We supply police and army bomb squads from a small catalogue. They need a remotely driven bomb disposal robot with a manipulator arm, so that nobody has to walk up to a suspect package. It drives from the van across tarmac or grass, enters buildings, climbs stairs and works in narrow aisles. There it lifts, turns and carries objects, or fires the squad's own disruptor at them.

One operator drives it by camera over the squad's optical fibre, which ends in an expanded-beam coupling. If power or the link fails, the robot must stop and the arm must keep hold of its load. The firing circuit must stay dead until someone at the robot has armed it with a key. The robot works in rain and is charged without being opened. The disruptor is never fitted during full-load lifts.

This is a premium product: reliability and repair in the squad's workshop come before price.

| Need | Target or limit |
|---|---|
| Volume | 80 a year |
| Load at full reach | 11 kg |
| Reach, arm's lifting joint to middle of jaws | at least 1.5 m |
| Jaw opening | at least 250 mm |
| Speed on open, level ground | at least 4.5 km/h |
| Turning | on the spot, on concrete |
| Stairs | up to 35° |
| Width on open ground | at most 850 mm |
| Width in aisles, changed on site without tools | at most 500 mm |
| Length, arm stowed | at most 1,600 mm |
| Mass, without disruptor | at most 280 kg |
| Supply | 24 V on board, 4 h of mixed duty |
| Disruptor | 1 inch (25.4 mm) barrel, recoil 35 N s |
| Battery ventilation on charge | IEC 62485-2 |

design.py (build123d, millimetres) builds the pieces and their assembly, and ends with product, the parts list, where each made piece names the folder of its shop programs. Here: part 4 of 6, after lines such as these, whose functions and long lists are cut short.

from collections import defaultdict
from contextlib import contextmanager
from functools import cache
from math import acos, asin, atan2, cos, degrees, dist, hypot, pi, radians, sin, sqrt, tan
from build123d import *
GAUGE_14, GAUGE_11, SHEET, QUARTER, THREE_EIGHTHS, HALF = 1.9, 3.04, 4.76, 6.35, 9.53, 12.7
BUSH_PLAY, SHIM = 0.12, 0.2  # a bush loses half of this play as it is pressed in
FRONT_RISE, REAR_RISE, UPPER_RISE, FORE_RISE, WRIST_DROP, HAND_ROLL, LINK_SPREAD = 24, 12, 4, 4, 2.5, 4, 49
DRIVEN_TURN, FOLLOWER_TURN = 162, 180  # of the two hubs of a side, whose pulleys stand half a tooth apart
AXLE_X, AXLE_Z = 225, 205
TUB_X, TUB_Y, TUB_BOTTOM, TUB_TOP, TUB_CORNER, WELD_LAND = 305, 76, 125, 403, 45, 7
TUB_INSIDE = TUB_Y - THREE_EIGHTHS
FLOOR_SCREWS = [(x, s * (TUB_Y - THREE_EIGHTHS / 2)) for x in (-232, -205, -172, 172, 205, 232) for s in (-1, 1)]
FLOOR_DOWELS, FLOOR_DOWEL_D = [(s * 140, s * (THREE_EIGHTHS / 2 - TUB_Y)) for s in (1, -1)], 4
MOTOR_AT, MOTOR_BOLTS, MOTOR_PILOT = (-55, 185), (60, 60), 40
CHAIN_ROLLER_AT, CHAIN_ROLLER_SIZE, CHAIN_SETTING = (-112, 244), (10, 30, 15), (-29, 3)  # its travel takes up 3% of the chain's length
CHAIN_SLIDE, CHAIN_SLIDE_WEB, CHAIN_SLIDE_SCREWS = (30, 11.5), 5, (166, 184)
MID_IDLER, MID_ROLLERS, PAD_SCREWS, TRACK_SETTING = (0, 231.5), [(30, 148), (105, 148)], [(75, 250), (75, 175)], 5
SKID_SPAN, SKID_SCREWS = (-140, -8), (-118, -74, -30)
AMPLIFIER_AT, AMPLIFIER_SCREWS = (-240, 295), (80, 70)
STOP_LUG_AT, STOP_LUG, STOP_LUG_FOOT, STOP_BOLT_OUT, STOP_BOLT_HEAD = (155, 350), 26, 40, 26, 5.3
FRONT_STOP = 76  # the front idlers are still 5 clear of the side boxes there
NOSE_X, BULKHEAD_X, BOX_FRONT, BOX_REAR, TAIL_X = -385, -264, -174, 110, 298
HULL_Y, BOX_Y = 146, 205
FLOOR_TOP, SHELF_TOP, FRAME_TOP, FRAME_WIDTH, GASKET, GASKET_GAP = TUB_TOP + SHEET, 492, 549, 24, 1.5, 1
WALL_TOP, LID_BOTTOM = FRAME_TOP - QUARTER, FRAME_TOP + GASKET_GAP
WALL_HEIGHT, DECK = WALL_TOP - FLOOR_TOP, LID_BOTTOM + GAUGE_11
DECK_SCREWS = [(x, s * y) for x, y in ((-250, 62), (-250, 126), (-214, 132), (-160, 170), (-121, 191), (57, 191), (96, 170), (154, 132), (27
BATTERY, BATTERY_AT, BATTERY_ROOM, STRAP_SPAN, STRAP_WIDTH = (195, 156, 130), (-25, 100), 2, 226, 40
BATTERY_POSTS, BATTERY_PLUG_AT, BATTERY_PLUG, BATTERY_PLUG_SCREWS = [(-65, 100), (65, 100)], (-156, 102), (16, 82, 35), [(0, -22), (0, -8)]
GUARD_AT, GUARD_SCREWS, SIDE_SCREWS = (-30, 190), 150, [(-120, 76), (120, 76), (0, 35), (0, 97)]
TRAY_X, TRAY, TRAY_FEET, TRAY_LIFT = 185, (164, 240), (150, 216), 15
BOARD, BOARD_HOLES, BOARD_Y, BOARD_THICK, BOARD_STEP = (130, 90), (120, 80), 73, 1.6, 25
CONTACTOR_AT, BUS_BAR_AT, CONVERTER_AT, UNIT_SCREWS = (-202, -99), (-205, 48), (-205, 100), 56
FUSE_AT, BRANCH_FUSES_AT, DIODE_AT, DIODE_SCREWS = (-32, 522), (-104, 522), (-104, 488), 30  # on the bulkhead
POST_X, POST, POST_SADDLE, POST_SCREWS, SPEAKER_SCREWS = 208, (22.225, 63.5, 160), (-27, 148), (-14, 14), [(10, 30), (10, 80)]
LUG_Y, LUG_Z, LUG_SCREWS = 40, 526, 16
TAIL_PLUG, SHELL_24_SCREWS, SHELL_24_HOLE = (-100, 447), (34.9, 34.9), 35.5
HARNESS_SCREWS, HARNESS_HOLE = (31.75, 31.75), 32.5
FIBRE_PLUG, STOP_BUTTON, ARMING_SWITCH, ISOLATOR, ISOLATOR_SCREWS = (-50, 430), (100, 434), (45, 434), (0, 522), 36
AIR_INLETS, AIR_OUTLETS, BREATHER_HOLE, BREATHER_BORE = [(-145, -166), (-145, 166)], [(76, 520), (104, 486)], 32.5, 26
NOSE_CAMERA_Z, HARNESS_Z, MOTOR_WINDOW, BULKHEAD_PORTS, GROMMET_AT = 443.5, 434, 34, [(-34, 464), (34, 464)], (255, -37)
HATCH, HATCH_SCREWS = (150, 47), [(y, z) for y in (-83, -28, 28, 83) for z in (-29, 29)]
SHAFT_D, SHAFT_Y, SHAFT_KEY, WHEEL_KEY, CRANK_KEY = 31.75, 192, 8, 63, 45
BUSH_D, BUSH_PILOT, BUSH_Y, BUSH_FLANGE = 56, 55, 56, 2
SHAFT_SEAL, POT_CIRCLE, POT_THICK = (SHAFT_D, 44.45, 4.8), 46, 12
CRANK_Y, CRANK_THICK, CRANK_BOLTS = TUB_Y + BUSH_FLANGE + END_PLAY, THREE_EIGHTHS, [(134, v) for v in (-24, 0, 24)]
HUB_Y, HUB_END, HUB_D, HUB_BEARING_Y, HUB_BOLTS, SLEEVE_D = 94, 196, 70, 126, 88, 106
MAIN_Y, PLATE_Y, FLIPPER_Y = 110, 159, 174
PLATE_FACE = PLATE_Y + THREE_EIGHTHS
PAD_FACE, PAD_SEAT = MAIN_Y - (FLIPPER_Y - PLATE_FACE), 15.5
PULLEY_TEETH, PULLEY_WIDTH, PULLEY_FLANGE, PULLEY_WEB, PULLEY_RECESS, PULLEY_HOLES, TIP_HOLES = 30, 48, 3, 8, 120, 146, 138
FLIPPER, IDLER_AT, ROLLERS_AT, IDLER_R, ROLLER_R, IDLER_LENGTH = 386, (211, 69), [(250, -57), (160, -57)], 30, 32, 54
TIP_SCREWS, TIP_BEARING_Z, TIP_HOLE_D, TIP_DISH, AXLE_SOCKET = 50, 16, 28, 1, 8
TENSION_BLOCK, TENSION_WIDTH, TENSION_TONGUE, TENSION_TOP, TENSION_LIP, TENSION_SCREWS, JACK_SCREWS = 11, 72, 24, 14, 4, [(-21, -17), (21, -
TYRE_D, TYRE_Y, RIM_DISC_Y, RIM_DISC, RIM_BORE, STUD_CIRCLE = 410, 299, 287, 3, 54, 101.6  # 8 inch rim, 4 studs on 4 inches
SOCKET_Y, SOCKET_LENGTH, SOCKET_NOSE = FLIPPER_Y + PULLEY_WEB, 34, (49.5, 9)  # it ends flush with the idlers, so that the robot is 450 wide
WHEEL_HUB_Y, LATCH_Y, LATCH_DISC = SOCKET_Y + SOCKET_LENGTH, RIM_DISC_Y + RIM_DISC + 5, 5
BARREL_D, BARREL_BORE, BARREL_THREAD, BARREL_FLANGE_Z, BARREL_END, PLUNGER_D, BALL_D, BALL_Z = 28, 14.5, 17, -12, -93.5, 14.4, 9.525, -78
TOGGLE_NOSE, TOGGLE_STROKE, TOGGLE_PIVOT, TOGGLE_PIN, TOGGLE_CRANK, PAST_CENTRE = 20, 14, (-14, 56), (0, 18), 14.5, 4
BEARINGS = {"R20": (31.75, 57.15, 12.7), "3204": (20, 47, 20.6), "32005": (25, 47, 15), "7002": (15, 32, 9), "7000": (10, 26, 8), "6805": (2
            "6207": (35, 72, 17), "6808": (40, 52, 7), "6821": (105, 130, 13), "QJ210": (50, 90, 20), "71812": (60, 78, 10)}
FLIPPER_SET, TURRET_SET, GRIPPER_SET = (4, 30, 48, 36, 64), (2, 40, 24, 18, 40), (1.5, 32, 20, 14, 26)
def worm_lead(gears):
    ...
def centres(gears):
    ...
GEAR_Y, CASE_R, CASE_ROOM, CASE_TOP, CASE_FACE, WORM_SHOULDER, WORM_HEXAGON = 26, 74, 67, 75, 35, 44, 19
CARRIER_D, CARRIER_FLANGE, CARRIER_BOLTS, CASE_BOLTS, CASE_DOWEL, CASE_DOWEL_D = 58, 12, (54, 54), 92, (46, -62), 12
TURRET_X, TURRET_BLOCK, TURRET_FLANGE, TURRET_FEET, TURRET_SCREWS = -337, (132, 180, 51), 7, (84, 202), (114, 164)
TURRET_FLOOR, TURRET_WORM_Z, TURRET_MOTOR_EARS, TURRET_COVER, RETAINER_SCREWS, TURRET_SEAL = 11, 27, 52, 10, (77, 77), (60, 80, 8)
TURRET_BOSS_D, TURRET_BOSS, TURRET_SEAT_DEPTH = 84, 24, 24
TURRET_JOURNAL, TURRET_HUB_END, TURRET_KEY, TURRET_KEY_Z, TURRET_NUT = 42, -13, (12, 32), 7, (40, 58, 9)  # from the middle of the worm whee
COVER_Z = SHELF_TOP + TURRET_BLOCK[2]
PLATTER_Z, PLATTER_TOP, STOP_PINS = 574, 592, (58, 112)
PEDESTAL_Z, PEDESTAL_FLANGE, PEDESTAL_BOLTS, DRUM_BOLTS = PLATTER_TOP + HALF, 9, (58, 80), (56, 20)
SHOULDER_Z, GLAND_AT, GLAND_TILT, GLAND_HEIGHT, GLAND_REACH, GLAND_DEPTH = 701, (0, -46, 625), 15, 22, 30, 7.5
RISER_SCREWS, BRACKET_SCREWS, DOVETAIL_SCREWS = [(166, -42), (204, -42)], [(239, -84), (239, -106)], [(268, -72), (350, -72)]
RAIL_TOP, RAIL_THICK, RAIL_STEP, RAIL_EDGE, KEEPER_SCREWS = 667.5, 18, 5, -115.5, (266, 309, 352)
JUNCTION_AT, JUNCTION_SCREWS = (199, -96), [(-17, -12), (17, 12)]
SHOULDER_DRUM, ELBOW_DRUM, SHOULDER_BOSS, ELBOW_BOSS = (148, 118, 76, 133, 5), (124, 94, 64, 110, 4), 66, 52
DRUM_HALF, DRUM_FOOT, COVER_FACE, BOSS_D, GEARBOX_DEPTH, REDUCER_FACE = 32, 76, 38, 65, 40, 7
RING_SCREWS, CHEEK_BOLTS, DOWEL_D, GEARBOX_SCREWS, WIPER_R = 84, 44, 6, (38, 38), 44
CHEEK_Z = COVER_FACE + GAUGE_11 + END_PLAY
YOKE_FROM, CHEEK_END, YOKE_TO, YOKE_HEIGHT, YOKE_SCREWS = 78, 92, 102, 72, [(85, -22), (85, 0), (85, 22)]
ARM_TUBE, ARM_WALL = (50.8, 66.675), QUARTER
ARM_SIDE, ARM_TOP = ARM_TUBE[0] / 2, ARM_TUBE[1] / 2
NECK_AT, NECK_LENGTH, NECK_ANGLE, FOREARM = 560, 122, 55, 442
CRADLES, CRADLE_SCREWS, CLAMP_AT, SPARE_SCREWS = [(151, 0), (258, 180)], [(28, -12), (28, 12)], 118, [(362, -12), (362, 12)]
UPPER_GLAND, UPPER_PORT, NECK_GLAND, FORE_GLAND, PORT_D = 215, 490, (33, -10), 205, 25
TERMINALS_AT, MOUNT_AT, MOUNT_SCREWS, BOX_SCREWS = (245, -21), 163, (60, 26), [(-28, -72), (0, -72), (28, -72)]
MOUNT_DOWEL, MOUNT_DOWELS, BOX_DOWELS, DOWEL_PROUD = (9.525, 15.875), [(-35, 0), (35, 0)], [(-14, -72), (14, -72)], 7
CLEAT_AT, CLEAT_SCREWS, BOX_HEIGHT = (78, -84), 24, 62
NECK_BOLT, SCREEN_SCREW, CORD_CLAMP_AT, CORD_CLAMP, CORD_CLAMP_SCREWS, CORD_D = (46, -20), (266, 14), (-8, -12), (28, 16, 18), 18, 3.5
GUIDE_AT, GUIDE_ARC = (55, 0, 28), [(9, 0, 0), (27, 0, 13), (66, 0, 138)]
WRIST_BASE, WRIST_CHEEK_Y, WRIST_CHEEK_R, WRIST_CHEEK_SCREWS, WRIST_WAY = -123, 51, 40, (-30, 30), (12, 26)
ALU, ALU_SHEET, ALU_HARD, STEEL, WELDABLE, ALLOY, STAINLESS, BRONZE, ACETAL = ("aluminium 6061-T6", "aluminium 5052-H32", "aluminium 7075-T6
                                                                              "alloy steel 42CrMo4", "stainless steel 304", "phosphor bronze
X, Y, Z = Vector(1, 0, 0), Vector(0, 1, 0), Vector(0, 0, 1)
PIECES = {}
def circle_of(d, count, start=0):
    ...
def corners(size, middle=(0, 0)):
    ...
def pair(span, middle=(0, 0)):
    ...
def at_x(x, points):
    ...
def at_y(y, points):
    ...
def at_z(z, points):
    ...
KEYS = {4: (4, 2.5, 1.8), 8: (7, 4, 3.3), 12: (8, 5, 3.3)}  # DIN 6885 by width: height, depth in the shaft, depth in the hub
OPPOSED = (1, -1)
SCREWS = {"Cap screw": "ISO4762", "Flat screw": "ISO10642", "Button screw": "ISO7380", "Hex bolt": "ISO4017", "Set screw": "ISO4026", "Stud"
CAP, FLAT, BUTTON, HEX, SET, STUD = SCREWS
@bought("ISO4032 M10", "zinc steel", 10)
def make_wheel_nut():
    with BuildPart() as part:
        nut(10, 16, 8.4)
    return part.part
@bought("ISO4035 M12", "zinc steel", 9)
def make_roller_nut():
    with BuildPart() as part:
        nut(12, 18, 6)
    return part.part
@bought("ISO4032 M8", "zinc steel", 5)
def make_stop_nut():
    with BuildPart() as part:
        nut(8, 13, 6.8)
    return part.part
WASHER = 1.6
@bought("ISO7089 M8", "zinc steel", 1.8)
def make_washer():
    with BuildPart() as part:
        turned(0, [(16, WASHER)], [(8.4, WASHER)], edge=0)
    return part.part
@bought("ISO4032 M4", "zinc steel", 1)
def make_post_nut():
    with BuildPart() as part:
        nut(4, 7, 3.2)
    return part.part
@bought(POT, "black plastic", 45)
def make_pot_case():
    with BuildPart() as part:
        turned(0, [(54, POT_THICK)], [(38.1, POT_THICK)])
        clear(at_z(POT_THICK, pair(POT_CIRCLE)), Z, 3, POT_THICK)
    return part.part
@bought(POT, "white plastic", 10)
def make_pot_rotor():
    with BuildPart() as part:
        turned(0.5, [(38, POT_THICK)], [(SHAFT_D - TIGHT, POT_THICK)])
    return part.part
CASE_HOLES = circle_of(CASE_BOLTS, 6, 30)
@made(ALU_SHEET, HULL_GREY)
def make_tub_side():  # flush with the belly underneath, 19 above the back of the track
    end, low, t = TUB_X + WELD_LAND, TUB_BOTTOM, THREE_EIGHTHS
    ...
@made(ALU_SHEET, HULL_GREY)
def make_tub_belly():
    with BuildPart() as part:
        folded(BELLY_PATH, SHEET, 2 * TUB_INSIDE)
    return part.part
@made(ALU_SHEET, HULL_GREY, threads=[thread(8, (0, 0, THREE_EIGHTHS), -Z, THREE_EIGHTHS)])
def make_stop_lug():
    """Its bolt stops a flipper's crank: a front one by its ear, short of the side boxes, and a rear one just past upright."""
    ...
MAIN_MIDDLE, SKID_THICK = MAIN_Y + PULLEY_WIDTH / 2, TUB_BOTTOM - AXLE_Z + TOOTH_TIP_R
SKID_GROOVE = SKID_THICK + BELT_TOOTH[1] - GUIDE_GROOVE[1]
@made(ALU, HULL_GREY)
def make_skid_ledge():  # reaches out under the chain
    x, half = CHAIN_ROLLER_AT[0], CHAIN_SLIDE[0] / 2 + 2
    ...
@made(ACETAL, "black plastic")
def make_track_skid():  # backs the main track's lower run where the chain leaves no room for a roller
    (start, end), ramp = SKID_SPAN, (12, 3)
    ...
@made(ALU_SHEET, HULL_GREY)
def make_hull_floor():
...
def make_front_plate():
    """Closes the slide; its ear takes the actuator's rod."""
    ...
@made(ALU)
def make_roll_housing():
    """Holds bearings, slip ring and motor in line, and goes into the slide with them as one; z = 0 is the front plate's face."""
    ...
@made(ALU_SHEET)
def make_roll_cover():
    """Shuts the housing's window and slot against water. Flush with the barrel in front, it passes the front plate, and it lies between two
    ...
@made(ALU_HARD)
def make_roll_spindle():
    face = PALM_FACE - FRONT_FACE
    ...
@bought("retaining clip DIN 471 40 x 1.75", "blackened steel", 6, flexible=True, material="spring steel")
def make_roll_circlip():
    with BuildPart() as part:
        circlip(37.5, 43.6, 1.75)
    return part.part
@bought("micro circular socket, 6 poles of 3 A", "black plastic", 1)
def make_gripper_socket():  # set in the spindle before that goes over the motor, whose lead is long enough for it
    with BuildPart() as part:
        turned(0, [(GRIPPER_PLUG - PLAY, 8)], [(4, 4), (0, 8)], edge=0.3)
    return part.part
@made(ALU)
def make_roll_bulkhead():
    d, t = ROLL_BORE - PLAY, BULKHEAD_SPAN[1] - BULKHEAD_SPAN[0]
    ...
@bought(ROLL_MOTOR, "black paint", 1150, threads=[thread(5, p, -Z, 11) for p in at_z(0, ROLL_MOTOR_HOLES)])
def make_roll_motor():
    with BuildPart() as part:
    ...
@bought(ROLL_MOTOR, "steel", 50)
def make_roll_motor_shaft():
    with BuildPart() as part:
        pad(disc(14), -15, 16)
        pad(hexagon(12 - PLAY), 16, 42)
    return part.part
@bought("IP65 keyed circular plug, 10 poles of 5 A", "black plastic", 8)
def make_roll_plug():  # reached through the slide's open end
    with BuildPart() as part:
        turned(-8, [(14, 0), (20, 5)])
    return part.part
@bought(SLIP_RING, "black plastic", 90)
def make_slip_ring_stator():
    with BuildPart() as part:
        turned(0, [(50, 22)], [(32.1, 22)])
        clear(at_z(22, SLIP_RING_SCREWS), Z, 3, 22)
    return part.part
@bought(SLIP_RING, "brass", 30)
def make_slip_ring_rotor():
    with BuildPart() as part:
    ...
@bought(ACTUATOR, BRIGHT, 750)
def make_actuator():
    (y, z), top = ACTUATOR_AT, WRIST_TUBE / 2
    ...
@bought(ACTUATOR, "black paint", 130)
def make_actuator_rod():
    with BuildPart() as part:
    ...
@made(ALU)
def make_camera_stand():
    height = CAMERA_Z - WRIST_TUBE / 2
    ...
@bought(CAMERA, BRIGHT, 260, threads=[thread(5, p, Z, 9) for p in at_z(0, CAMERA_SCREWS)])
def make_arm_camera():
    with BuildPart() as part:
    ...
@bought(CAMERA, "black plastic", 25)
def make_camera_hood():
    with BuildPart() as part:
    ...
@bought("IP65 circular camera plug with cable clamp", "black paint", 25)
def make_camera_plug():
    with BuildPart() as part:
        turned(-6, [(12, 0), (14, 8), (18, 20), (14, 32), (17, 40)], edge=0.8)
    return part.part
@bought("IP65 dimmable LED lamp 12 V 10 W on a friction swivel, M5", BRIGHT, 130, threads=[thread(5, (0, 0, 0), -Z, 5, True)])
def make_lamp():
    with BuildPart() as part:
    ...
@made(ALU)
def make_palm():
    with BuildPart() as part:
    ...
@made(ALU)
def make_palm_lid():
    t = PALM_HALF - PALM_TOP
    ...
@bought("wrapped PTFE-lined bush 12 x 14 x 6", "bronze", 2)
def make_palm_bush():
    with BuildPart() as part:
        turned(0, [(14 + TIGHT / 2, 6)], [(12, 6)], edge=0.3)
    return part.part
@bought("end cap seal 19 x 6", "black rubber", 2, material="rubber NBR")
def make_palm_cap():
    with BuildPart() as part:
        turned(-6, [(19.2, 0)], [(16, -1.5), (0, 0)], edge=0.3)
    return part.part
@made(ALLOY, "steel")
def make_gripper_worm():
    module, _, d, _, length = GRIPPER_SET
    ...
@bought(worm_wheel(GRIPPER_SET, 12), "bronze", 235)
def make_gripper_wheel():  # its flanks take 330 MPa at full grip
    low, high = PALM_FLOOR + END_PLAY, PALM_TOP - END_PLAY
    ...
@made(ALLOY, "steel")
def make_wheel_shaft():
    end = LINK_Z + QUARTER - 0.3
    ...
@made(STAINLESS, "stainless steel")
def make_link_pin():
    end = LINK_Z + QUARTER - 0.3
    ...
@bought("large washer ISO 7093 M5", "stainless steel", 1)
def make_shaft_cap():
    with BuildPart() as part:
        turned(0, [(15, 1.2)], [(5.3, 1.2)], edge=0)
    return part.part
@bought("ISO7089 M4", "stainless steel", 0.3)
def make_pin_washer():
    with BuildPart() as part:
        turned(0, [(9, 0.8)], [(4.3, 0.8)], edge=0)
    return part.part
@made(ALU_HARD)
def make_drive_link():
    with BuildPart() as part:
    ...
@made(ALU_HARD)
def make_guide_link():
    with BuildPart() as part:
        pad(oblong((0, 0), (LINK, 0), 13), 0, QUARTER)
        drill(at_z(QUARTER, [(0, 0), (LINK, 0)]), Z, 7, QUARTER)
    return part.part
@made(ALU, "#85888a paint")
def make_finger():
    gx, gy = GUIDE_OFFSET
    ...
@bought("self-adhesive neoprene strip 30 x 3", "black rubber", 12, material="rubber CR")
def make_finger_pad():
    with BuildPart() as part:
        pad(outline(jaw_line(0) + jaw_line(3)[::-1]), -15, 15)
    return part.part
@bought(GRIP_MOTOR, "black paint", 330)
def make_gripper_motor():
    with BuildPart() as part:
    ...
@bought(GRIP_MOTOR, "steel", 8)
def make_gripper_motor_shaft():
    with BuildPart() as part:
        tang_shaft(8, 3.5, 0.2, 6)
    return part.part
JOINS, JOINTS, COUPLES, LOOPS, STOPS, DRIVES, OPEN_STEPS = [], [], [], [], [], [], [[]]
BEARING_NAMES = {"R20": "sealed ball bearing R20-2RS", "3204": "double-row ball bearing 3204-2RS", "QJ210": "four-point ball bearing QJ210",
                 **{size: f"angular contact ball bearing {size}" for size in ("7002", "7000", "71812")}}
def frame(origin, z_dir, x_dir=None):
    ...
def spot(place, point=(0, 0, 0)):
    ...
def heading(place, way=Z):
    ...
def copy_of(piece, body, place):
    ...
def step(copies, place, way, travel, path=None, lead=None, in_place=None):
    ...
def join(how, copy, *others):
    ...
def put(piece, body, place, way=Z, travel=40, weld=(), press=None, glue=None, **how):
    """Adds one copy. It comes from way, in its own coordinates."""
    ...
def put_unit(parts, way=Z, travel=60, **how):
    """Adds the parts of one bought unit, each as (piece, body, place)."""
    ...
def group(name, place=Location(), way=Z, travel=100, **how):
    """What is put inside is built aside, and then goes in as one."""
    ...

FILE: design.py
def screws(kind, m, length, body, place, points, out=Z, path=None):
    # Every screw goes in with thread-locker, which also seals those that pass the hull; it is listed as no join
    piece = f"{kind} M{m}x{length}"
    PIECES[piece] = {"bought": f"{SCREWS[kind]} M{m}x{length}", "finish": "zinc steel"}
    step([copy_of(piece, body, place * frame(p, out)) for p in points], place, out, length + 3, path)


def screws_on_washers(kind, length, place, points):
    step([copy_of("Washer", "hull", place * Pos(p)) for p in points], place, Z, 12)
    screws(kind, 8, length, "hull", place * up(WASHER), points)


def bearing_rings(size, inner_body, outer_body, place, way=Z, travel=40):
    bore, outside, width = BEARINGS[size]
    grams = 0.004 * (outside ** 2 - bore ** 2) * width
    for ring, share in (("Inner", 0.4), ("Outer", 0.6)):
        PIECES[f"{ring} ring {size}"] = {"bought": BEARING_NAMES.get(size, f"sealed ball bearing {size}-2RS"), "finish": "steel", "grams": round(share * grams)}
    return put_unit([(f"Inner ring {size}", inner_body, place), (f"Outer ring {size}", outer_body, place)], way, travel)


def bearing(size, inner_body, outer_body, place, seat, way=Z, travel=40):
    """Presses a bearing into its seat, and gives the name of its inner ring."""
    inner, outer = bearing_rings(size, inner_body, outer_body, place, way, travel)
    join("press", outer, seat)  # and set with retaining compound
    return inner


def lip_seal(size, body, place, seat):
    piece = "Lip seal {}x{}x{}".format(*size)
    PIECES[piece] = {"bought": "radial shaft seal NBR {} x {} x {}".format(*size), "finish": "black rubber", "material": "rubber NBR", "grams": round(size[1] / 5)}
    put(piece, body, place, press=seat)


def shim(size, body, place, way=Z):
    """Picked at assembly, to preload a pair of bearings."""
    piece = "Shim {}x{}".format(*size)
    PIECES[piece] = {"bought": "shim ring DIN 988 {} x {} x {}".format(*size, SHIM), "finish": "steel", "material": "spring steel"}
    put(piece, body, place, way)


def conduit_fitting(name, body):
    """The nipple is screwed in alone, and the elbow is then pushed into it."""
    put("Connector nipple", body, CONNECTORS[name], travel=12)
    put("Angle connector", body, CONNECTORS[name])


def grommet(size, body, place, wall):
    piece = "Grommet {}x{}x{}".format(*size)
    PIECES[piece] = {"bought": "rubber grommet {} x {} for a {} wall".format(*size), "finish": "black rubber", "material": "rubber EPDM"}
    put(piece, body, place, travel=12, press=wall)  # its lips spring out behind the wall


def key(width, length, shaft_d, body, place, sides=(1,)):
    piece = f"Key {width}x{length}"
    PIECES[piece] = {"bought": f"parallel key DIN 6885 A {width} x {KEYS[width][0]} x {length}", "finish": "steel", "material": STEEL}
    for s in sides:
        put(piece, body, place * Rot(0, 0, 90 - 90 * s) * Pos(shaft_d / 2 - KEYS[width][1], 0, 0), X, 12)


def hinge(name, on, moves, place, way=Z, **more):
    JOINTS.append({"name": name, "type": "hinge", "on": on, "moves": moves, "at": spot(place), "axis": heading(place, way), **more})


def drive(joint, by, rated, peak, speed, **more):
    DRIVES.append({"joint": joint, "by": by, "rated": rated, "peak": peak, "speed": speed, **more})


def worm_beside(wheel, gears, angle, sense):
    """The place of a worm in mesh at that angle round its wheel; sense 1 points it counter-clockwise."""
    return wheel * Rot(0, 0, angle) * frame((centres(gears), 0, 0), Y * sense, -X) * Rot(0, 0, sense * angle * gears[1])


def up(z):
    return Pos(0, 0, z)


WORLD = Location()
LEFT, RIGHT = frame((0, 0, 0), -Y, X), frame((0, 0, 0), Y, -X)  # z points out of each side; the drives repeat by a half turn
TAIL, BULKHEAD = frame((TAIL_X, 0, 0), X, Y), frame((BULKHEAD_X + SHEET, 0, 0), X, Y)
TURRET = Pos(TURRET_X, 0, 0)
UPPER = TURRET * up(SHOULDER_Z) * Rot(0, -UPPER_RISE, 0)
NECK = UPPER * Pos(NECK_AT, 0, 0) * Rot(0, -NECK_ANGLE, 0)
FORE = NECK * Pos(NECK_LENGTH, 0, 0) * Rot(0, NECK_ANGLE + UPPER_RISE + FORE_RISE, 0) * Rot(0, 0, 180)
MOUNT = FORE * Pos(MOUNT_AT, 0, ARM_TOP)
CLEAT_PLACE, CORD_CLAMP_PLACE = MOUNT * Pos(*CLEAT_AT, BOX_HEIGHT), MOUNT * Pos(*CORD_CLAMP_AT, HALF)
FORK = FORE * Pos(FOREARM, 0, 0)
WRIST = FORK * Rot(0, WRIST_DROP, 0)
HAND = WRIST * Rot(HAND_ROLL, 0, 0)
# The controller ends the front flippers' travel a degree before their stop bolts
ENDS = {"front": (LEFT, FRONT_RISE, FRONT_STOP - 1, ("left", "right")), "rear": (RIGHT, REAR_RISE, 90, ("right", "left"))}
CONNECTORS = {"pedestal": TURRET * frame(GLAND_AT, -Y, -X) * Rot(0, 0, -GLAND_TILT), "upper tube": UPPER * frame((UPPER_GLAND, -ARM_SIDE, 0), -Y, -X),
              "neck": NECK * frame((*NECK_GLAND, ARM_TOP), Z, Y), "forearm": FORE * frame((FORE_GLAND, -ARM_SIDE, 0), -Y, -X)}
CORNERS = {}


def fit_tub():
    belly, walls = put("Tub belly", "hull", LEFT * up(-TUB_INSIDE)), {}
    for name, side in (("left", LEFT), ("right", RIGHT)):
        walls[name] = put("Tub side", "hull", side * up(TUB_INSIDE), weld=[belly])  # TIG fillets, and a flush seam underneath; the bush seats are then bored in line
        put("Skid ledge", "hull", side * frame((0, TUB_BOTTOM, 0), Y, X), -Y, weld=[walls[name]])
        for s in (-1, 1):
            lug = side * frame((s * STOP_LUG_AT[0], STOP_LUG_AT[1], TUB_Y + STOP_LUG / 2), X * s, Z)
            put("Stop lug", "hull", lug, X, weld=[walls[name]])
            with group(f"{name} stop {s}", lug):
                screws(HEX, 8, 30, "hull", lug, [(0, 0, STOP_BOLT_OUT)])
                put("Stop nut", "hull", lug * up(THREE_EIGHTHS), -Z)
    return walls


def fit_flipper_drive(end, walls):
    side, rise, highest, names = ENDS[end]
    body, spinner, width = f"{end} flippers", f"{end} worm", BEARINGS["32005"][2]
    axle = side * Pos(-AXLE_X, AXLE_Z) * Rot(0, 0, 180 - rise)
    at = side * Pos(-AXLE_X, AXLE_Z, -GEAR_Y)
    place, upright = worm_beside(axle * up(-GEAR_Y), FLIPPER_SET, rise - 180, 1), at * frame((centres(FLIPPER_SET), 0, 0), Y, -X)
    with group(f"{end} gear case", side, Y, 300):
        case = put("Gear case", "hull", at)
        rings = [bearing("32005", spinner, "hull", upright * up(-WORM_SHOULDER - width), case, travel=150)]
        wheel = put("Flipper wheel", body, axle * up(-GEAR_Y), travel=80)
        worm = put("Flipper worm", spinner, place, travel=150, lead=worm_lead(FLIPPER_SET))
        with group(f"{end} worm carrier", upright):
            carrier = put("Worm carrier", "hull", upright)
            shim((37, 47), "hull", upright * up(WORM_SHOULDER + width), -Z)
            rings.append(bearing("32005", spinner, "hull", upright * up(WORM_SHOULDER), carrier, -Z))
        put("Case cap", "hull", upright * up(-CASE_R), -Z, 12, press=case)
        motor = put_unit([("Flipper motor", "hull", upright * up(CARRIER_TOP)), ("Flipper motor shaft", spinner, place * up(CARRIER_TOP))])
        screws(CAP, 8, 35, "hull", upright, at_z(CARRIER_TOP + 8, corners(CARRIER_BOLTS)))
        put("Gear cover", "hull", at * up(CASE_FACE))
        screws(CAP, 4, 14, "hull", at, at_z(CASE_FACE + QUARTER, COVER_SCREWS))
    join("press", worm, *rings)
    with group(f"{end} shaft", axle, -Z, 300):
        shaft = put("Cross shaft", body, axle)
        key(SHAFT_KEY, WHEEL_KEY, SHAFT_D, body, axle * up(WHEEL_KEY_Y), OPPOSED)
    for name, out, hand in zip(names, (axle, axle * Rot(180, 0, 0)), (-1, 1)):
        CORNERS[end, name] = {"out": out, "hand": hand, "shaft": shaft}
        with group(f"{end} {name} bush", out, Z, 160):  # a fitting sleeve carries the seal's lip over the keyseats
            bush = put("Shaft bush", "hull", out * up(BUSH_Y))
            lip_seal(SHAFT_SEAL, "hull", out * up(TUB_Y + BUSH_FLANGE - 5), bush)
            if hand < 0:
                inward = out * up(BUSH_Y) * Rot(180, 0, 0)
                _, rotor = put_unit([("Pot case", "hull", inward), ("Pot rotor", body, inward)])
                screws(CAP, 3, 16, "hull", inward, at_z(POT_THICK, pair(POT_CIRCLE)))
                join("press", rotor, shaft)
        join("press", bush, walls[name])
    put("Case dowel", "hull", at * frame((*CASE_DOWEL, GEAR_Y - TUB_Y), -Z), press=walls[names[1]])
    screws(FLAT, 8, 20, "hull", at, at_z(GEAR_Y - TUB_Y, CASE_HOLES), -Z)
    hinge(body, "hull", body, axle, -Z, range=[-90 - rise, highest - rise])
    hinge(spinner, "hull", spinner, place)
    COUPLES.append({"follows": spinner, "drive": body, "ratio": FLIPPER_SET[1], "between": [worm, wheel]})
    drive(body, motor, 615, 850, 10)


def fit_idler(name, on, place, travel=60):
    with group(name, place, Z, travel):
        put("Idler bush", name, place * up(2), press=put("Idler", name, place), travel=60)
        put("Idler axle", on, place, travel=85)
    hinge(name, on, name, place * up(IDLER_LENGTH / 2))


def fit_roller(name, on, place):
    put("Roller", name, place, travel=60)
    put("Roller screw", on, place, travel=70)
    hinge(name, on, name, place * up(20))


def fit_traction(name, side, end):
    """One side's motor, chain, hubs and main track. The chain turns the hub at that end."""
    spinner, wall = f"{name} motor", side * up(TUB_INSIDE)
    shaft, roller = side * Pos(MOTOR_AT), side * Pos(*CHAIN_ROLLER_AT, CHAIN_ROLLER_Y)
    motor = put_unit([("Traction motor", "hull", wall * Pos(MOTOR_AT)), ("Traction shaft", spinner, shaft * up(TUB_INSIDE))], path=[Z * -35, Y * 300])
    screws_on_washers(CAP, 25, side, at_z(TUB_Y, corners(MOTOR_BOLTS, MOTOR_AT)))
    put("Traction amplifier", "hull", wall * Pos(AMPLIFIER_AT) * Rot(0, 180, 0), Y, 160)
    screws(FLAT, 5, 16, "hull", side, at_z(TUB_Y, corners(AMPLIFIER_SCREWS, AMPLIFIER_AT)))
    sprocket = put("Motor sprocket", spinner, shaft * up(HUB_Y))
    screws(SET, 6, 10, spinner, shaft * up(HUB_Y), [(0, 20, -8)], Y)
    put("Idler pad", "hull", side * up(TUB_Y))
    screws(CAP, 8, 25, "hull", side, at_z(TUB_Y + PAD_SEAT, PAD_SCREWS))
    put("Track skid", "hull", side * Pos(0, TUB_BOTTOM, MAIN_MIDDLE), -Y)
    screws(FLAT, 5, 16, "hull", side, [(x, TUB_BOTTOM - SKID_GROOVE, MAIN_MIDDLE) for x in SKID_SCREWS], -Y)
    put("Chain slide", "hull", side * Pos(*CHAIN_ROLLER_AT, TUB_Y))
    screws_on_washers(BUTTON, 16, side, [(CHAIN_ROLLER_AT[0], z, TUB_Y + CHAIN_SLIDE_WEB) for z in CHAIN_SLIDE_SCREWS])
    put_unit([("Chain roller race", "hull", roller), ("Chain roller", f"{name} chain roller", roller)])
    screws(BUTTON, 10, 25, "hull", roller, [(0, 0, CHAIN_ROLLER_SIZE[2])])
    hinge(f"{name} chain roller", "hull", f"{name} chain roller", roller * up(CHAIN_ROLLER_SIZE[2] / 2))
    for at, x, turn in ((end, -AXLE_X, DRIVEN_TURN), ("rear" if end == "front" else "front", AXLE_X, FOLLOWER_TURN)):
        corner, arm, wheel = CORNERS[at, name], f"{at} flippers", f"{at} {name} wheel"
        out = corner["out"]
        axis = corner["axis"] = side * Pos(x, AXLE_Z) * Rot(0, 0, turn)
        corner["level"], corner["quarter"] = side * Pos(x, AXLE_Z), Rot(0, 0, 90 * (at != end))
        key(SHAFT_KEY, CRANK_KEY, SHAFT_D, arm, out * up(CRANK_KEY_Y), OPPOSED)
        with group(f"{at} {name} crank", out, Z, 120):
            ear = corner["hand"] * (1 if at == "front" else -1)
            blank = out * up(CRANK_Y + CRANK_THICK * (ear < 0)) * Rot(90 - 90 * ear, 0, 0)
            put("Crank", arm, blank, Z * -ear, weld=[put("Crank boss", arm, out * up(CRANK_Y))])
        with group(f"{at} {name} hub", axis, Z, 110):
            hub = put("Sprocket hub" if at == end else "Plain hub", wheel, axis * up(HUB_Y))
            rings = [bearing("R20", arm, wheel, axis * up(y), hub, way) for y, way in ((HUB_BEARING_Y, -Z), (SHAFT_Y - BEARINGS["R20"][2], Z))]
        join("press", corner["shaft"], *rings)
        put("Shaft washer", arm, out * up(SHAFT_Y))
        screws(BUTTON, 10, 20, arm, out, [(0, 0, SHAFT_Y + GAUGE_11)])
        hinge(wheel, "hull", wheel, Pos(spot(axis * up(SLEEVE_Y))), -Y)
        if at == end:
            chain = put("Chain", "hull", side * up(CHAIN_Y), in_place="wound")  # closed by a connecting link, clip outward
            hinge(spinner, "hull", spinner, Pos(spot(shaft * up(TUB_INSIDE))), -Y)
            COUPLES.append({"follows": spinner, "drive": wheel, "between": [sprocket, hub], "belt": chain})
            drive(wheel, motor, 115, 190, 391, brake=True)
        corner["pulley"] = put("Drive pulley", wheel, axis * up(MAIN_Y), travel=110)
    for k, middle in enumerate(MID_ROLLERS, 1):
        fit_roller(f"{name} middle roller {k}", "hull", side * Pos(*middle, PAD_FACE))
    belt = put("Main track", "hull", side * Pos(0, AXLE_Z, MAIN_MIDDLE), in_place="wound")  # endless, and 60 slack until the idler is on
    fit_idler(f"{name} middle idler", "hull", side * Pos(*MID_IDLER, PAD_FACE), 90)
    COUPLES.append({"follows": wheel, "drive": f"{end} {name} wheel", "between": [corner["pulley"], CORNERS[end, name]["pulley"]], "belt": belt})


def fit_flipper(end, name):
    corner, arm, wheel, tip = CORNERS[end, name], f"{end} flippers", f"{end} {name} wheel", f"{end} {name} tip"
    out, axis, hand = corner["out"], corner["axis"], corner["hand"]
    far, block = out * Pos(FLIPPER, 0), out * Pos(IDLER_AT[0], hand * IDLER_AT[1], PLATE_Y) * Rot(0, 0, 90 - 90 * hand)
    sleeve = put("Hub sleeve", wheel, axis * up(SLEEVE_Y), travel=70)
    put("Crank block", arm, out * Pos(CRANK_BOLTS[0][0], 0, CRANK_Y + CRANK_THICK), travel=90)
    with group(f"{end} {name} flipper", out):
        plate = put("Flipper plate" if hand > 0 else "Mirrored flipper plate", arm, out * up(PLATE_Y))
        join("press", bearing("6821", wheel, arm, out * up(PLATE_Y), plate), sleeve)
        axle = put("Tip axle", arm, far * up(PLATE_FACE))
        screws(FLAT, 5, 16, arm, far, at_z(PLATE_Y, circle_of(TIP_SCREWS, 6)), -Z)
        put("Tension block", arm, block, -Z)
        screws(CAP, 5, 25, arm, block, at_y(TENSION_TOP, pair(JACK_SCREWS, (0, THREE_EIGHTHS / 2))), Y)
        screws(BUTTON, 8, 16, arm, block, at_z(-QUARTER, TENSION_SCREWS), -Z)
        for k, (u, v) in enumerate(ROLLERS_AT, 1):
            fit_roller(f"{end} {name} roller {k}", arm, out * Pos(u, hand * v, PLATE_FACE))
            put("Roller nut", arm, out * Pos(u, hand * v, PLATE_Y) * Rot(180, 0, 0), travel=15)
    screws(CAP, 10, 90, arm, out, at_z(PLATE_FACE, CRANK_BOLTS))
    root = put("Drive pulley", wheel, axis * corner["quarter"] * up(FLIPPER_Y), travel=60)
    with group(tip, out):
        pulley = put("Tip pulley", tip, far * up(FLIPPER_Y) * Rot(0, 0, 15))
        join("press", bearing("3204", arm, tip, far * up(FLIPPER_Y + TIP_BEARING_Z), pulley), axle)
    belt = put("Flipper track", arm, out * up(FLIPPER_Y + PULLEY_WIDTH / 2) * Rot(90 - 90 * hand, 0, 0), in_place="wound")  # endless; it goes on with the tip pulley, 28 slack until the idler is on
    put("Tip cap", arm, far * up(PLATE_FACE + TIP_END))
    put("Tip screw", arm, far * up(PLATE_FACE + TIP_END + 9.5))
    fit_idler(f"{end} {name} idler", arm, block * up(THREE_EIGHTHS), 90)
    put("Wheel socket", wheel, axis * up(SOCKET_Y))
    screws(CAP, 8, 120, wheel, axis, at_z(WHEEL_HUB_Y, circle_of(HUB_BOLTS, 4, 45)))
    hinge(tip, arm, tip, Pos(spot(far * up(FLIPPER_Y + PULLEY_WIDTH / 2))), -Y)
    COUPLES.append({"follows": tip, "drive": wheel, "between": [pulley, root], "belt": belt})


def fit_latch(name, wheel, at):
    """One throw of the handle frees the wheel, and the whole latch stays in its hub."""
    link, rod = f"{name} link", f"{name} rod"
    for k in range(3):
        put("Latch ball", wheel, at * Rot(0, 0, 120 * k) * Pos(BALL_R, 0, BALL_Z), path=[X * -BALL_R, Z * 170])
    put("Latch disc", wheel, at * up(-LATCH_DISC), travel=90)
    with group(name, at, Z, 190):
        fixed, handle, _, knee, _ = put_unit([("Latch body", wheel, at), ("Latch lever", name, at), ("Latch grip", name, at), ("Latch link", link, at), ("Latch rod", rod, at)])
        plunger = put("Latch plunger", rod, at * up(ROD_END), -Z)
    pivot, knee_pin, rod_pin = (at * Pos(p) for p in at_y(0, [TOGGLE_PIVOT, TOGGLE_KNEE, TOGGLE_PIN]))
    throw = round(toggle_throw() - 0.05, 1)
    hinge(name, wheel, name, pivot, -Y, range=[0, throw], holds_by=[fixed, handle])
    hinge(link, name, link, knee_pin, -Y)
    JOINTS.append({"name": rod, "type": "slide", "on": wheel, "moves": rod, "at": spot(at), "axis": heading(at)})
    LOOPS.append({"between": [link, rod], "at": spot(rod_pin), "axis": heading(at, -Y)})
    STOPS.extend([{"joint": name, "at": 0, "between": [knee, fixed]}, {"joint": name, "at": throw, "between": [plunger, fixed]}])


def fit_wheel(end, name):
    corner, body = CORNERS[end, name], f"{end} {name} wheel"
    axis = corner["axis"]
    latch = axis * up(LATCH_Y)
    with group(body, axis, Z, 160):
        hub = put("Wheel hub", body, axis * up(WHEEL_HUB_Y))
        put("Latch barrel", body, latch, -Z, 120, press=hub)
        screws(STUD, 10, 30, body, axis, at_z(RIM_DISC_Y + 14, circle_of(STUD_CIRCLE, 4)))
        with group(f"{end} {name} tyre", axis, Z, 160):
            rim, _ = put_unit([("Rim", body, axis * up(TYRE_Y)), ("Valve", body, axis * frame((0, 83, TYRE_Y + 6), -Y))])
            corner["tyre"] = put("Tyre", body, corner["level"] * up(TYRE_Y), travel=160, press=rim)  # levered on, and seated by its air
        for stud in circle_of(STUD_CIRCLE, 4):
            put("Wheel nut", body, axis * Pos(*stud, RIM_DISC_Y + RIM_DISC), travel=90)
    fit_latch(f"{end} {name} latch", body, latch)


def fit_upper_hull(sides):
    inner, boxes = HULL_Y - SHEET, {s: Pos((BOX_FRONT + BOX_REAR) / 2, 0, FLOOR_TOP) * Rot(0, 0, 90 * s) for s in (-1, 1)}
    for dowel, side in zip(FLOOR_DOWELS, sides.values()):
        put("Floor dowel", "hull", Pos(*dowel, TUB_TOP), press=side)
    with group("upper hull", travel=200):  # TIG welds
        floor = put("Hull floor", "hull", up(TUB_TOP))
        wall = put("Bulkhead", "hull", frame((BULKHEAD_X, 0, 0), X, Y), Y, weld=[floor])
        nose = put("Nose plate", "hull", frame((NOSE_X, 0, 0), X, Y), Y, weld=[floor])
        faces = [(s * BATTERY_AT[1] + e * (BATTERY[1] / 2 + BATTERY_ROOM), e) for s in (-1, 1) for e in (-1, 1)]
        chocks = [put("Battery chock", "hull", Pos(BATTERY_AT[0], y + e * HALF / 2, FLOOR_TOP), weld=[floor]) for y, e in faces]
        shelf = put("Nose shelf", "hull", up(SHELF_TOP - HALF), travel=80, weld=[wall, nose])
        walls = [put("Tail wall", "hull", up(FLOOR_TOP), weld=[floor])]
        for s, y in ((-1, inner), (1, -HULL_Y)):
            walls.append(put("Nose cheek", "hull", LEFT * up(y), Z * -s, weld=[floor, wall, nose, shelf]))
            walls.append(put("Side box", "hull", boxes[s], X, weld=[floor, walls[0], walls[-1]]))
            put("Tow eye", "hull", LEFT * Pos(-373, TUB_TOP, s * (TUB_Y - SHEET) - SHEET), -Y, weld=[floor])
        put("Deck frame", "hull", up(WALL_TOP), weld=[wall, *walls])
        window = frame((BULKHEAD_X, TURRET_WORM[0], SHELF_TOP + TURRET_WORM_Z), -X, -Y)
        put("Collar gasket", "hull", window * up(SHEET), glue=put("Motor collar", "hull", window, weld=[wall]))
        for s in (-1, 1):
            guard = frame((GUARD_AT[0] - s * 100, s * GUARD_AT[1], TUB_TOP), X * s, Y * s)
            put("Track guard", "hull", guard, -Y)
            screws(BUTTON, 4, 6, "hull", WORLD, at_z(TUB_TOP - GAUGE_14, pair(GUARD_SCREWS, (GUARD_AT[0], s * GUARD_AT[1]))), -Z)
            screws(BUTTON, 3, 6, "hull", boxes[s], at_x(BOX_Y, SIDE_SCREWS), X)
            lug = Pos(TAIL_X, s * LUG_Y, LUG_Z)
            holder = put("Reel lug", "hull", lug, X)
            screws(CAP, 5, 16, "hull", lug, at_x(-SHEET, pair(LUG_SCREWS)), -X, path=[X * -45, Z * 60])
            join("rests", put("Reel pin", "hull", lug * Pos(50, 0, 12.7), travel=50), holder)  # its balls lock it
        for (y, e), chock in zip(faces, chocks):
            put("Chock pad", "hull", frame((BATTERY_AT[0], y, FLOOR_TOP + HALF / 2), Y * -e, X), glue=chock)
        inlets = [(frame((*p, TUB_TOP), -Z, Y * p[1]), [Z * 30, X * -90, Z * 160]) for p in AIR_INLETS]  # their hoods open toward the tub
        outlets = [(frame((TAIL_X, *p), X, Z), [Z * 60, X * 120]) for p in AIR_OUTLETS]  # and these downward
        for vent, nut_path in inlets + outlets:
            put("Breather", "hull", vent, travel=20)
            put("Breather nut", "hull", vent * up(-SHEET) * Rot(180, 0, 0), path=nut_path)
        for port in BULKHEAD_PORTS:
            grommet((5, 9, SHEET), "hull", frame((BULKHEAD_X, *port), X), wall)
    screws(CAP, 5, 16, "hull", WORLD, at_z(FLOOR_TOP, FLOOR_SCREWS))  # floor, hatch, motors, gear covers and turret block are bedded in sealant, which is not drawn


def fit_switchgear():
    for piece, at, span in (("Return diode", DIODE_AT, DIODE_SCREWS), ("Main fuse", FUSE_AT, UNIT_SCREWS), ("Branch fuses", BRANCH_FUSES_AT, UNIT_SCREWS)):
        put(piece, "hull", BULKHEAD * Pos(at), path=[Z * 140, Y * 100])
        screws(CAP, 4, 8, "hull", BULKHEAD, at_z(3.5, pair(span, at)), path=[Z * 140, Y * 100])
    harness, isolator = BULKHEAD * Pos(0, HARNESS_Z), TAIL * Pos(*ISOLATOR, -SHEET)
    socket = put("Harness connector", "hull", harness, path=[Z * 60, Y * 150])
    screws(CAP, 3, 8, "hull", harness, at_z(3.5, corners(HARNESS_SCREWS)), path=[Z * 60, Y * 150])
    put("Harness plug", "hull", harness, path=[Z * 60, Y * 150], press=socket)  # held by its bayonet ring
    put("Isolator", "hull", isolator, path=[Z * -60, Y * 60])
    screws(CAP, 5, 12, "hull", isolator, at_z(SHEET, pair(ISOLATOR_SCREWS)))
    put("Isolator key", "hull", isolator, travel=80)
    for piece, at in (("Contactor", CONTACTOR_AT), ("Bus bar", BUS_BAR_AT), ("Converter", CONVERTER_AT)):
        put(piece, "hull", Pos(*at, FLOOR_TOP), path=[Z * 15, X * 110, Z * 160])
        screws(CAP, 4, 8, "hull", WORLD, at_z(FLOOR_TOP + 3.5, pair(UNIT_SCREWS, at)))
    for s in (-1, 1):
        plug = Pos(BATTERY_PLUG_AT[0], s * BATTERY_PLUG_AT[1], FLOOR_TOP) * Rot(0, 0, 90 - 90 * s)
        put("Battery plug", "hull", plug, path=[Z * 15, X * s * 40, Z * 160])
        screws(CAP, 4, 40, "hull", plug, at_z(BATTERY_PLUG[2], BATTERY_PLUG_SCREWS))


def fit_turret():
    base, cover_at, wheel_at = TURRET * up(SHELF_TOP), TURRET * up(COVER_Z), TURRET * up(SHELF_TOP + TURRET_WORM_Z)
    place, half = worm_beside(wheel_at, TURRET_SET, 90, -1), TURRET_BLOCK[0] / 2
    front, back = (base * frame((s * half, *TURRET_WORM), X * s, Y) for s in (-1, 1))
    sunk, under = up(-SHIM - BEARINGS["7002"][2]), base * frame((0, 0, -TURRET_BOSS), -Z, X)
    with group("turret gearbox"):
        block = put("Turret block", "hull", base)
        rings = [bearing("6207", "turret", "hull", base * up(TURRET_FLOOR - TURRET_SEAT_DEPTH), block, travel=70)]
        with group("turret head"):
            spindle = put("Turret spindle", "turret", wheel_at)
            put("Harness seal", "turret", TURRET * up(PLATTER_TOP - 42), travel=50, press=spindle)
            for pin in STOP_PIN_SPOTS:
                put("Stop pin", "turret", TURRET * Pos(*pin, PLATTER_TOP), press=spindle)
            with group("turret cover", way=-Z, travel=120):
                cover = put("Turret cover", "hull", cover_at)
                rings.append(bearing("QJ210", "turret", "hull", cover_at, cover, -Z))
                put("Bearing retainer", "hull", cover_at * Rot(180, 0, 0))
                screws(FLAT, 5, 16, "hull", cover_at, at_z(-QUARTER, corners(RETAINER_SCREWS)), -Z)
                lip_seal(TURRET_SEAL, "hull", cover_at * up(1 + BEARINGS["QJ210"][2]), cover)
                stop = cover_at * Pos(0, -STOP_PINS[0] - 3)
                put("Stop block", "hull", stop * up(TURRET_COVER))
                screws(FLAT, 5, 20, "hull", stop, at_z(0, pair(20)), -Z)
            key(*TURRET_KEY, TURRET_JOURNAL, "turret", wheel_at * up(TURRET_KEY_Z), OPPOSED)
            wheel = put("Turret wheel", "turret", wheel_at, -Z, 90)
            put("Turret nut", "turret", wheel_at * up(TURRET_HUB_END) * Rot(180, 0, 0), travel=60)
        screws(CAP, 8, 25, "hull", cover_at, at_z(TURRET_COVER, corners(TURRET_SCREWS)))
        ring = bearing("7002", "turret worm", "hull", front * sunk, block)
        shim((22, 32), "hull", front * up(-SHIM))
        put("Worm cap", "hull", front)
        screws(CAP, 5, 20, "hull", front, at_z(THREE_EIGHTHS, pair(TURRET_MOTOR_EARS)))
        worm = put("Turret worm", "turret worm", place, travel=140, lead=worm_lead(TURRET_SET))
        join("press", worm, ring, bearing("7002", "turret worm", "hull", back * sunk, block))
        shim((22, 32), "hull", back * up(-SHIM))
        rings.append(put_unit([("Pot case", "hull", under), ("Pot rotor", "turret", under)])[1])
        screws(CAP, 3, 16, "hull", under, at_z(POT_THICK, pair(POT_CIRCLE)))
    join("press", spindle, *rings)
    screws(CAP, 8, 20, "hull", base, at_z(TURRET_FLANGE, corners(TURRET_FEET, (10, 0))))
    motor = put_unit([("Turret motor", "hull", back), ("Turret motor shaft", "turret worm", place * up(half))])
    screws(CAP, 5, 16, "hull", back, at_z(6, pair(TURRET_MOTOR_EARS)), path=[Z * 45, Y * 70])
    hinge("turret", "hull", "turret", cover_at, range=[-90, 90], after={"shoulder": 20})  # once the arm is off its post
    hinge("turret worm", "hull", "turret worm", place)
    COUPLES.append({"follows": "turret worm", "drive": "turret", "ratio": TURRET_SET[1], "between": [worm, wheel]})
    drive("turret", motor, 100, 200, 15)


def fit_electrics():
    hatch = frame((NOSE_X, 0, NOSE_CAMERA_Z), -X, Y)
    with group("nose hatch", hatch):
        put("Nose hatch", "hull", hatch)
        put("Driving camera", "hull", hatch * up(SHEET))
    screws(BUTTON, 4, 10, "hull", hatch, at_z(SHEET, HATCH_SCREWS))
    for piece, at in (("Fibre socket", FIBRE_PLUG), ("Stop button", STOP_BUTTON), ("Arming switch", ARMING_SWITCH)):
        put(piece, "hull", TAIL * Pos(at))
    socket = put("Tail socket", "hull", TAIL * Pos(TAIL_PLUG))
    screws(CAP, 4, 8, "hull", TAIL, at_z(3.5, corners(SHELL_24_SCREWS, TAIL_PLUG)))
    put("Tail plug", "hull", TAIL * Pos(TAIL_PLUG), press=socket)  # held by its coupling nut
    for s in (-1, 1):
        bay = Pos(BATTERY_AT[0], s * BATTERY_AT[1], FLOOR_TOP)
        lying = bay * Rot(0, 0, 90 - 90 * s)
        with group("left battery" if s < 0 else "right battery", lying, path=[Z * 15, Y * -14, Z * 150]):
            battery = put("Battery", "hull", lying)
            for post in at_y(BATTERY[1] / 2, BATTERY_POSTS):
                put("Terminal boot", "hull", lying * frame(post, Y), press=battery)
        with group("left strap" if s < 0 else "right strap", travel=160):
            strap = put("Battery strap", "hull", bay * frame((0, -STRAP_WIDTH / 2, 0), Y, Z))
            put("Strap pad", "hull", bay * up(BATTERY[2] + BATTERY_ROOM), -Z, 140, glue=strap)
        screws(CAP, 4, 6, "hull", bay, at_z(GAUGE_14, pair(STRAP_SPAN)))
    tray = Pos(TRAY_X, 0, FLOOR_TOP + TRAY_LIFT)
    for foot in corners(TRAY_FEET):
        put("Tray mount", "hull", tray * Pos(*foot, -TRAY_LIFT))
    with group("electronics", path=[Z * 5, X * -25, Z * 160]):
        put("Electronics tray", "hull", tray)
        for s, stack in ((1, ["Driver board"] * 3), (-1, ["Controller board", "Fibre transceiver"])):
            level = tray * Pos(0, s * BOARD_Y, GAUGE_11) * Rot(0, 0, 90 + 90 * s)
            for board in stack:
                step([copy_of("Board spacer", "hull", level * Pos(p)) for p in corners(BOARD_HOLES)], level, Z, 20)
                card = put(board, "hull", level * up(BOARD_STEP))
                level = level * up(BOARD_STEP + BOARD_THICK)
                for plug, x, y, turn in BOARD_PLUGS.get(board, []):
                    join("solder", put(plug, "hull", level * Pos(x, y) * Rot(0, 0, turn), travel=10), card)
            screws(CAP, 3, 8, "hull", level, at_z(0, corners(BOARD_HOLES)))
    screws(CAP, 4, 8, "hull", tray, at_z(GAUGE_11, corners(TRAY_FEET)))

def fit_deck():
    post = Pos(POST_X, 0, DECK)
    put("Deck gasket", "hull", up(FRAME_TOP))
    step([copy_of("Gasket stop", "hull", Pos(p)) for p in at_z(FRAME_TOP, DECK_SCREWS)], WORLD, Z, 10)
    with group("deck"):
        lid = put("Deck lid", "hull", up(LID_BOTTOM))
        grommet((5, 9.5, GAUGE_11), "hull", Pos(*GROMMET_AT, LID_BOTTOM), lid)
        rest = put("Rest post", "hull", post)
        screws(CAP, 6, 16, "hull", post, [(0, y, -GAUGE_11) for y in POST_SCREWS], -Z)
        put("Rest bumper", "hull", post * up(POST_SADDLE[1]) * Rot(180, 0, 0), -Z, glue=rest)
        put("Speaker", "hull", post * Pos(-POST[0] / 2, 0, 0), -X)
        screws(CAP, 5, 30, "hull", post, at_x(POST[0] / 2, SPEAKER_SCREWS), X)
    screws(CAP, 5, 12, "hull", WORLD, at_z(DECK, DECK_SCREWS))
    put("Speaker plug", "hull", frame(SPEAKER_PLUG_AT, SPEAKER_LEAD[1] - SPEAKER_LEAD[0]), travel=10)


def fill_drum(joint, size, fixed, moving, at, link, **more):
    """Covers, reducer, bearings and output hub of the shoulder or the elbow."""
    name, spinner, (circle, m) = joint.capitalize(), f"{joint} input", size[3:]
    cover = put(f"{name} input cover", fixed, at, path=[Z * -0.3, Y * 160])
    screws(FLAT, m, 16, fixed, at, at_z(-COVER_FACE, circle_of(circle, 8, 22.5)), -Z)
    put(f"{name} pot", fixed, at * up(-COVER_FACE - 0.6), -Z, glue=cover)
    _, carrier, sun = put_unit([(f"{name} reducer ring", fixed, at), (f"{name} reducer carrier", moving, link), (f"{name} reducer sun", spinner, at)], travel=90)
    with group(f"{joint} output", at):
        cover = put(f"{name} output cover", fixed, at)
        rings = [bearing("71812", moving, fixed, at * up(DRUM_HALF - k * BEARINGS["71812"][2]), cover, -Z) for k in (1, 2)]
        hub = put("Output hub", moving, link, -Z, 60)
        join("press", hub, *rings)
        for dowel in pair(CHEEK_BOLTS):
            put("Cheek dowel", moving, link * Pos(*dowel, HUB_FACE), travel=15, press=hub)
        put("Friction shim", moving, link * up(HUB_FACE))
        lip_seal((60, 72, 5), fixed, at * up(DRUM_HALF + 1), cover)
        put("Thrust ring", fixed, at * up(COVER_FACE))
        screws(FLAT, 3, 8, fixed, at, at_z(COVER_FACE + GAUGE_11, circle_of(RING_SCREWS, 6)))
    screws(FLAT, m, 16, fixed, at, at_z(COVER_FACE, circle_of(circle, 8, 22.5)))
    hinge(joint, fixed, moving, at, -Z, range=[0, 210], **more)
    hinge(spinner, fixed, spinner, at * up(-DRUM_HALF), -Z)
    COUPLES.append({"follows": spinner, "drive": joint, "ratio": 50, "between": [sun, carrier], "unit": True})


def start_link(tube, body, place, link):
    """Welds a tube all round to the block of its drive cheek (TIG)."""
    cheek = put("Drive cheek", body, link)
    return put(tube, body, place, X, weld=[cheek])


def close_yoke(body, link):
    idle = link * up(-CHEEK_Z) * Rot(180, 0, 0)
    screws(HEX, 8, 20, body, link, at_z(CHEEK_Z + THREE_EIGHTHS, circle_of(CHEEK_BOLTS, 6, 30)))
    with group(f"{body} idle cheek", idle, Z, 30):
        put("Cheek bush", body, idle, press=put("Idle cheek", body, idle))
    screws(FLAT, 6, 20, body, idle, at_z(THREE_EIGHTHS, YOKE_SCREWS))
    put("Wiper", body, idle * Pos(WIPER_R, 0, COVER_FACE + 0.6 - CHEEK_Z), travel=20)


def fit_angle_motor(joint, fixed, at, face, turn, screw_length):
    name, place = joint.capitalize(), at * up(-face)
    motor = put_unit([(f"{name} motor", fixed, place * Rot(0, 0, turn)), (f"{name} motor shaft", f"{joint} input", place)], -Z, 110)
    screws(CAP, 5, screw_length, fixed, place, at_z(-GEARBOX_DEPTH, corners(GEARBOX_SCREWS)), -Z)
    return motor


def fit_shoulder():
    at, link = TURRET * frame((0, 0, SHOULDER_Z), Y, -X), UPPER * frame((0, 0, 0), Y, X)
    pedestal, rail, bracket = TURRET * up(PEDESTAL_Z), TURRET * up(RAIL_TOP), TURRET * Pos(0, -SHOULDER_BOSS, SHOULDER_Z)
    put("Turret plate", "turret", TURRET * up(PLATTER_TOP))
    with group("pedestal"):
        put("Pedestal", "turret", pedestal)
        put("Shoulder drum", "turret", at, Y)
        screws(CAP, 8, 25, "turret", pedestal, at_z(9, corners(DRUM_BOLTS)), -Z)
    screws(CAP, 8, 35, "turret", pedestal, at_z(PEDESTAL_FLANGE, corners(PEDESTAL_BOLTS)))
    fill_drum("shoulder", SHOULDER_DRUM, "turret", "upper arm", at, link, after={"elbow": 200})  # with the elbow folded, the gripper meets the nose half way
    conduit_fitting("pedestal", "turret")
    with group("upper arm", link, Z, 130):
        tube = start_link("Upper tube", "upper arm", UPPER, link)
        neck = put("Neck", "upper arm", NECK, X, weld=[tube])
        put("Elbow drum", "upper arm", NECK * frame((NECK_LENGTH, 0, 0), -Y, -Z), Y, weld=[neck])
        grommet((21, PORT_D, ARM_WALL), "upper arm", UPPER * frame((UPPER_PORT, ARM_SIDE - ARM_WALL, 0), Y), tube)
    close_yoke("upper arm", link)
    for cradle in (UPPER * cradle_frame(*c) for c in CRADLES):
        put("Cradle bracket", "upper arm", cradle * frame((0, CRADLE_WIDTH / 2, 0), -Y, X), Y)
        screws(CAP, 4, 10, "upper arm", cradle, at_z(SHEET, CRADLE_SCREWS))
        face = cradle * frame((0, 0, 0), -X, -Y)
        put("Cradle pad", "upper arm", face, travel=15)
        put("Cradle plate", "upper arm", face * up(THREE_EIGHTHS), travel=12)
        screws(CAP, 4, 16, "upper arm", face, at_z(THREE_EIGHTHS + GAUGE_14, CRADLE_PAD_SCREWS))
    put("Clamp plate", "upper arm", UPPER * Pos(CLAMP_AT, 0, ARM_TOP))
    screws(HEX, 6, 12, "upper arm", UPPER, [(CLAMP_AT, s * 12, ARM_TOP + QUARTER) for s in (-1, 1)])
    screws(CAP, 4, 6, "upper arm", UPPER, at_z(ARM_TOP, SPARE_SCREWS))
    screws(HEX, 6, 12, "upper arm", NECK, at_y(-ARM_SIDE, [NECK_BOLT]), -Y)
    put("Riser", "turret", pedestal, -Y)
    with group("accessory rail", way=-Y):
        put("Accessory rail", "turret", rail)
        put("Accessory shoe", "turret", rail * up(-RAIL_STEP))
        screws(FLAT, 5, 20, "turret", rail, at_z(-RAIL_THICK, DOVETAIL_SCREWS), -Z)
        keeper = rail * frame((0, RAIL_EDGE + GAUGE_14, THREE_EIGHTHS / 2 - RAIL_STEP), -Y, X)
        put("Shoe keeper", "turret", keeper)
        screws(BUTTON, 4, 8, "turret", keeper, [(x, 0, GAUGE_14) for x in KEEPER_SCREWS])
    screws(CAP, 6, 75, "turret", rail, at_z(0, RISER_SCREWS))
    for name in ("upper tube", "neck"):
        conduit_fitting(name, "upper arm")
    with group("motor bracket", way=-Y):
        angle = put("Motor bracket", "turret", bracket)
        put("Bracket end", "turret", bracket * frame((-34 - SHEET, 0, RAIL_TOP - SHOULDER_Z), X, Y), -Z, weld=[angle])
        grommet((7, 11, QUARTER), "turret", rail * Pos(BRACKET_PORT, JUNCTION_AT[1]), angle)
        for kind, point in ((CAP, BRACKET_EARTH), (BUTTON, BRACKET_SPARE)):
            screws(kind, 4, 6, "turret", bracket, at_y(-QUARTER, [point]), -Y)
    screws(CAP, 6, 20, "turret", rail, at_z(QUARTER, BRACKET_SCREWS))
    drive("shoulder", fit_angle_motor("shoulder", "turret", at, SHOULDER_BOSS + QUARTER, 180, 55), 480, 750, 7)
    put("Junction box", "turret", rail * Pos(*JUNCTION_AT, QUARTER), -Y)
    screws(CAP, 4, 40, "turret", rail * Pos(*JUNCTION_AT, QUARTER), at_z(35, JUNCTION_SCREWS))


def fit_forearm():
    at, link = NECK * frame((NECK_LENGTH, 0, 0), -Y, -Z), FORE * frame((0, 0, 0), Y, X)
    fill_drum("elbow", ELBOW_DRUM, "upper arm", "forearm", at, link)
    with group("forearm", link, Z, 130):
        tube = start_link("Forearm tube", "forearm", FORE, link)
        base = FORK * frame((WRIST_BASE, 0, 0), -X, Y)
        put("Wrist grommet", "forearm", base, -Z, press=put("Wrist base", "forearm", base, -Z, weld=[tube]))
        for dowel in MOUNT_DOWELS:
            put("Mount dowel", "forearm", MOUNT * Pos(dowel), press=tube)
    close_yoke("forearm", link)
    conduit_fitting("forearm", "forearm")
    drive("elbow", fit_angle_motor("elbow", "upper arm", at, ELBOW_BOSS, -90, 50), 205, 370, 12)
    panel = FORE * frame((TERMINALS_AT[0], ARM_SIDE, TERMINALS_AT[1]), Y, X)
    with group("terminals", panel, Z, 30):
        put("Terminal plate", "forearm", panel)
        for piece, x in (("Red post", -13), ("Black post", 0), ("Red post", 13)):
            put(piece, "forearm", panel * Pos(x, 0, 3))
            put("Post nut", "forearm", panel * Pos(x, 0) * Rot(180, 0, 0), travel=10)
    screws(CAP, 3, 8, "forearm", panel, at_z(3, pair(48)))
    screws(CAP, 4, 8, "forearm", FORE, [(*SCREEN_SCREW, -ARM_TOP)], -Z)


def fit_mount():
    mount, cleat = MOUNT, CLEAT_PLACE
    with group("disruptor mount", mount):
        plate = put("Mount plate", "forearm", mount)
        for dowel in BOX_DOWELS:
            put("Mount dowel", "forearm", mount * Pos(*dowel, HALF), press=plate)
        box = put("Mount box", "forearm", mount)
        put("Recoil buffer", "forearm", mount * frame((CHANNEL_END, BOX_FAR + BARREL / 2 - 1, BARREL_AT[1]), X, Y), -X, glue=box)
        screws(FLAT, 6, 20, "forearm", mount, at_z(0, BOX_SCREWS), -Z)
        put("Barrel clamp", "forearm", mount * Pos(BARREL_AT[0], BOX_FAR, BARREL_AT[1]), -Y)
        screws(FLAT, 6, 55, "forearm", mount, at_y(BOX_NEAR, BOX_STUDS), Y)
        put("Tether cleat", "forearm", cleat)
        screws(CAP, 4, 30, "forearm", cleat, at_z(23, pair(CLEAT_SCREWS)))
        put("Tether guide", "forearm", cleat * Pos(GUIDE_AT), X)
    screws(FLAT, 6, 20, "forearm", mount, at_z(HALF, corners(MOUNT_SCREWS)))
    put("Cord clamp", "forearm", CORD_CLAMP_PLACE)
    screws(CAP, 4, 25, "forearm", CORD_CLAMP_PLACE, at_z(CORD_CLAMP[2], pair(CORD_CLAMP_SCREWS)))
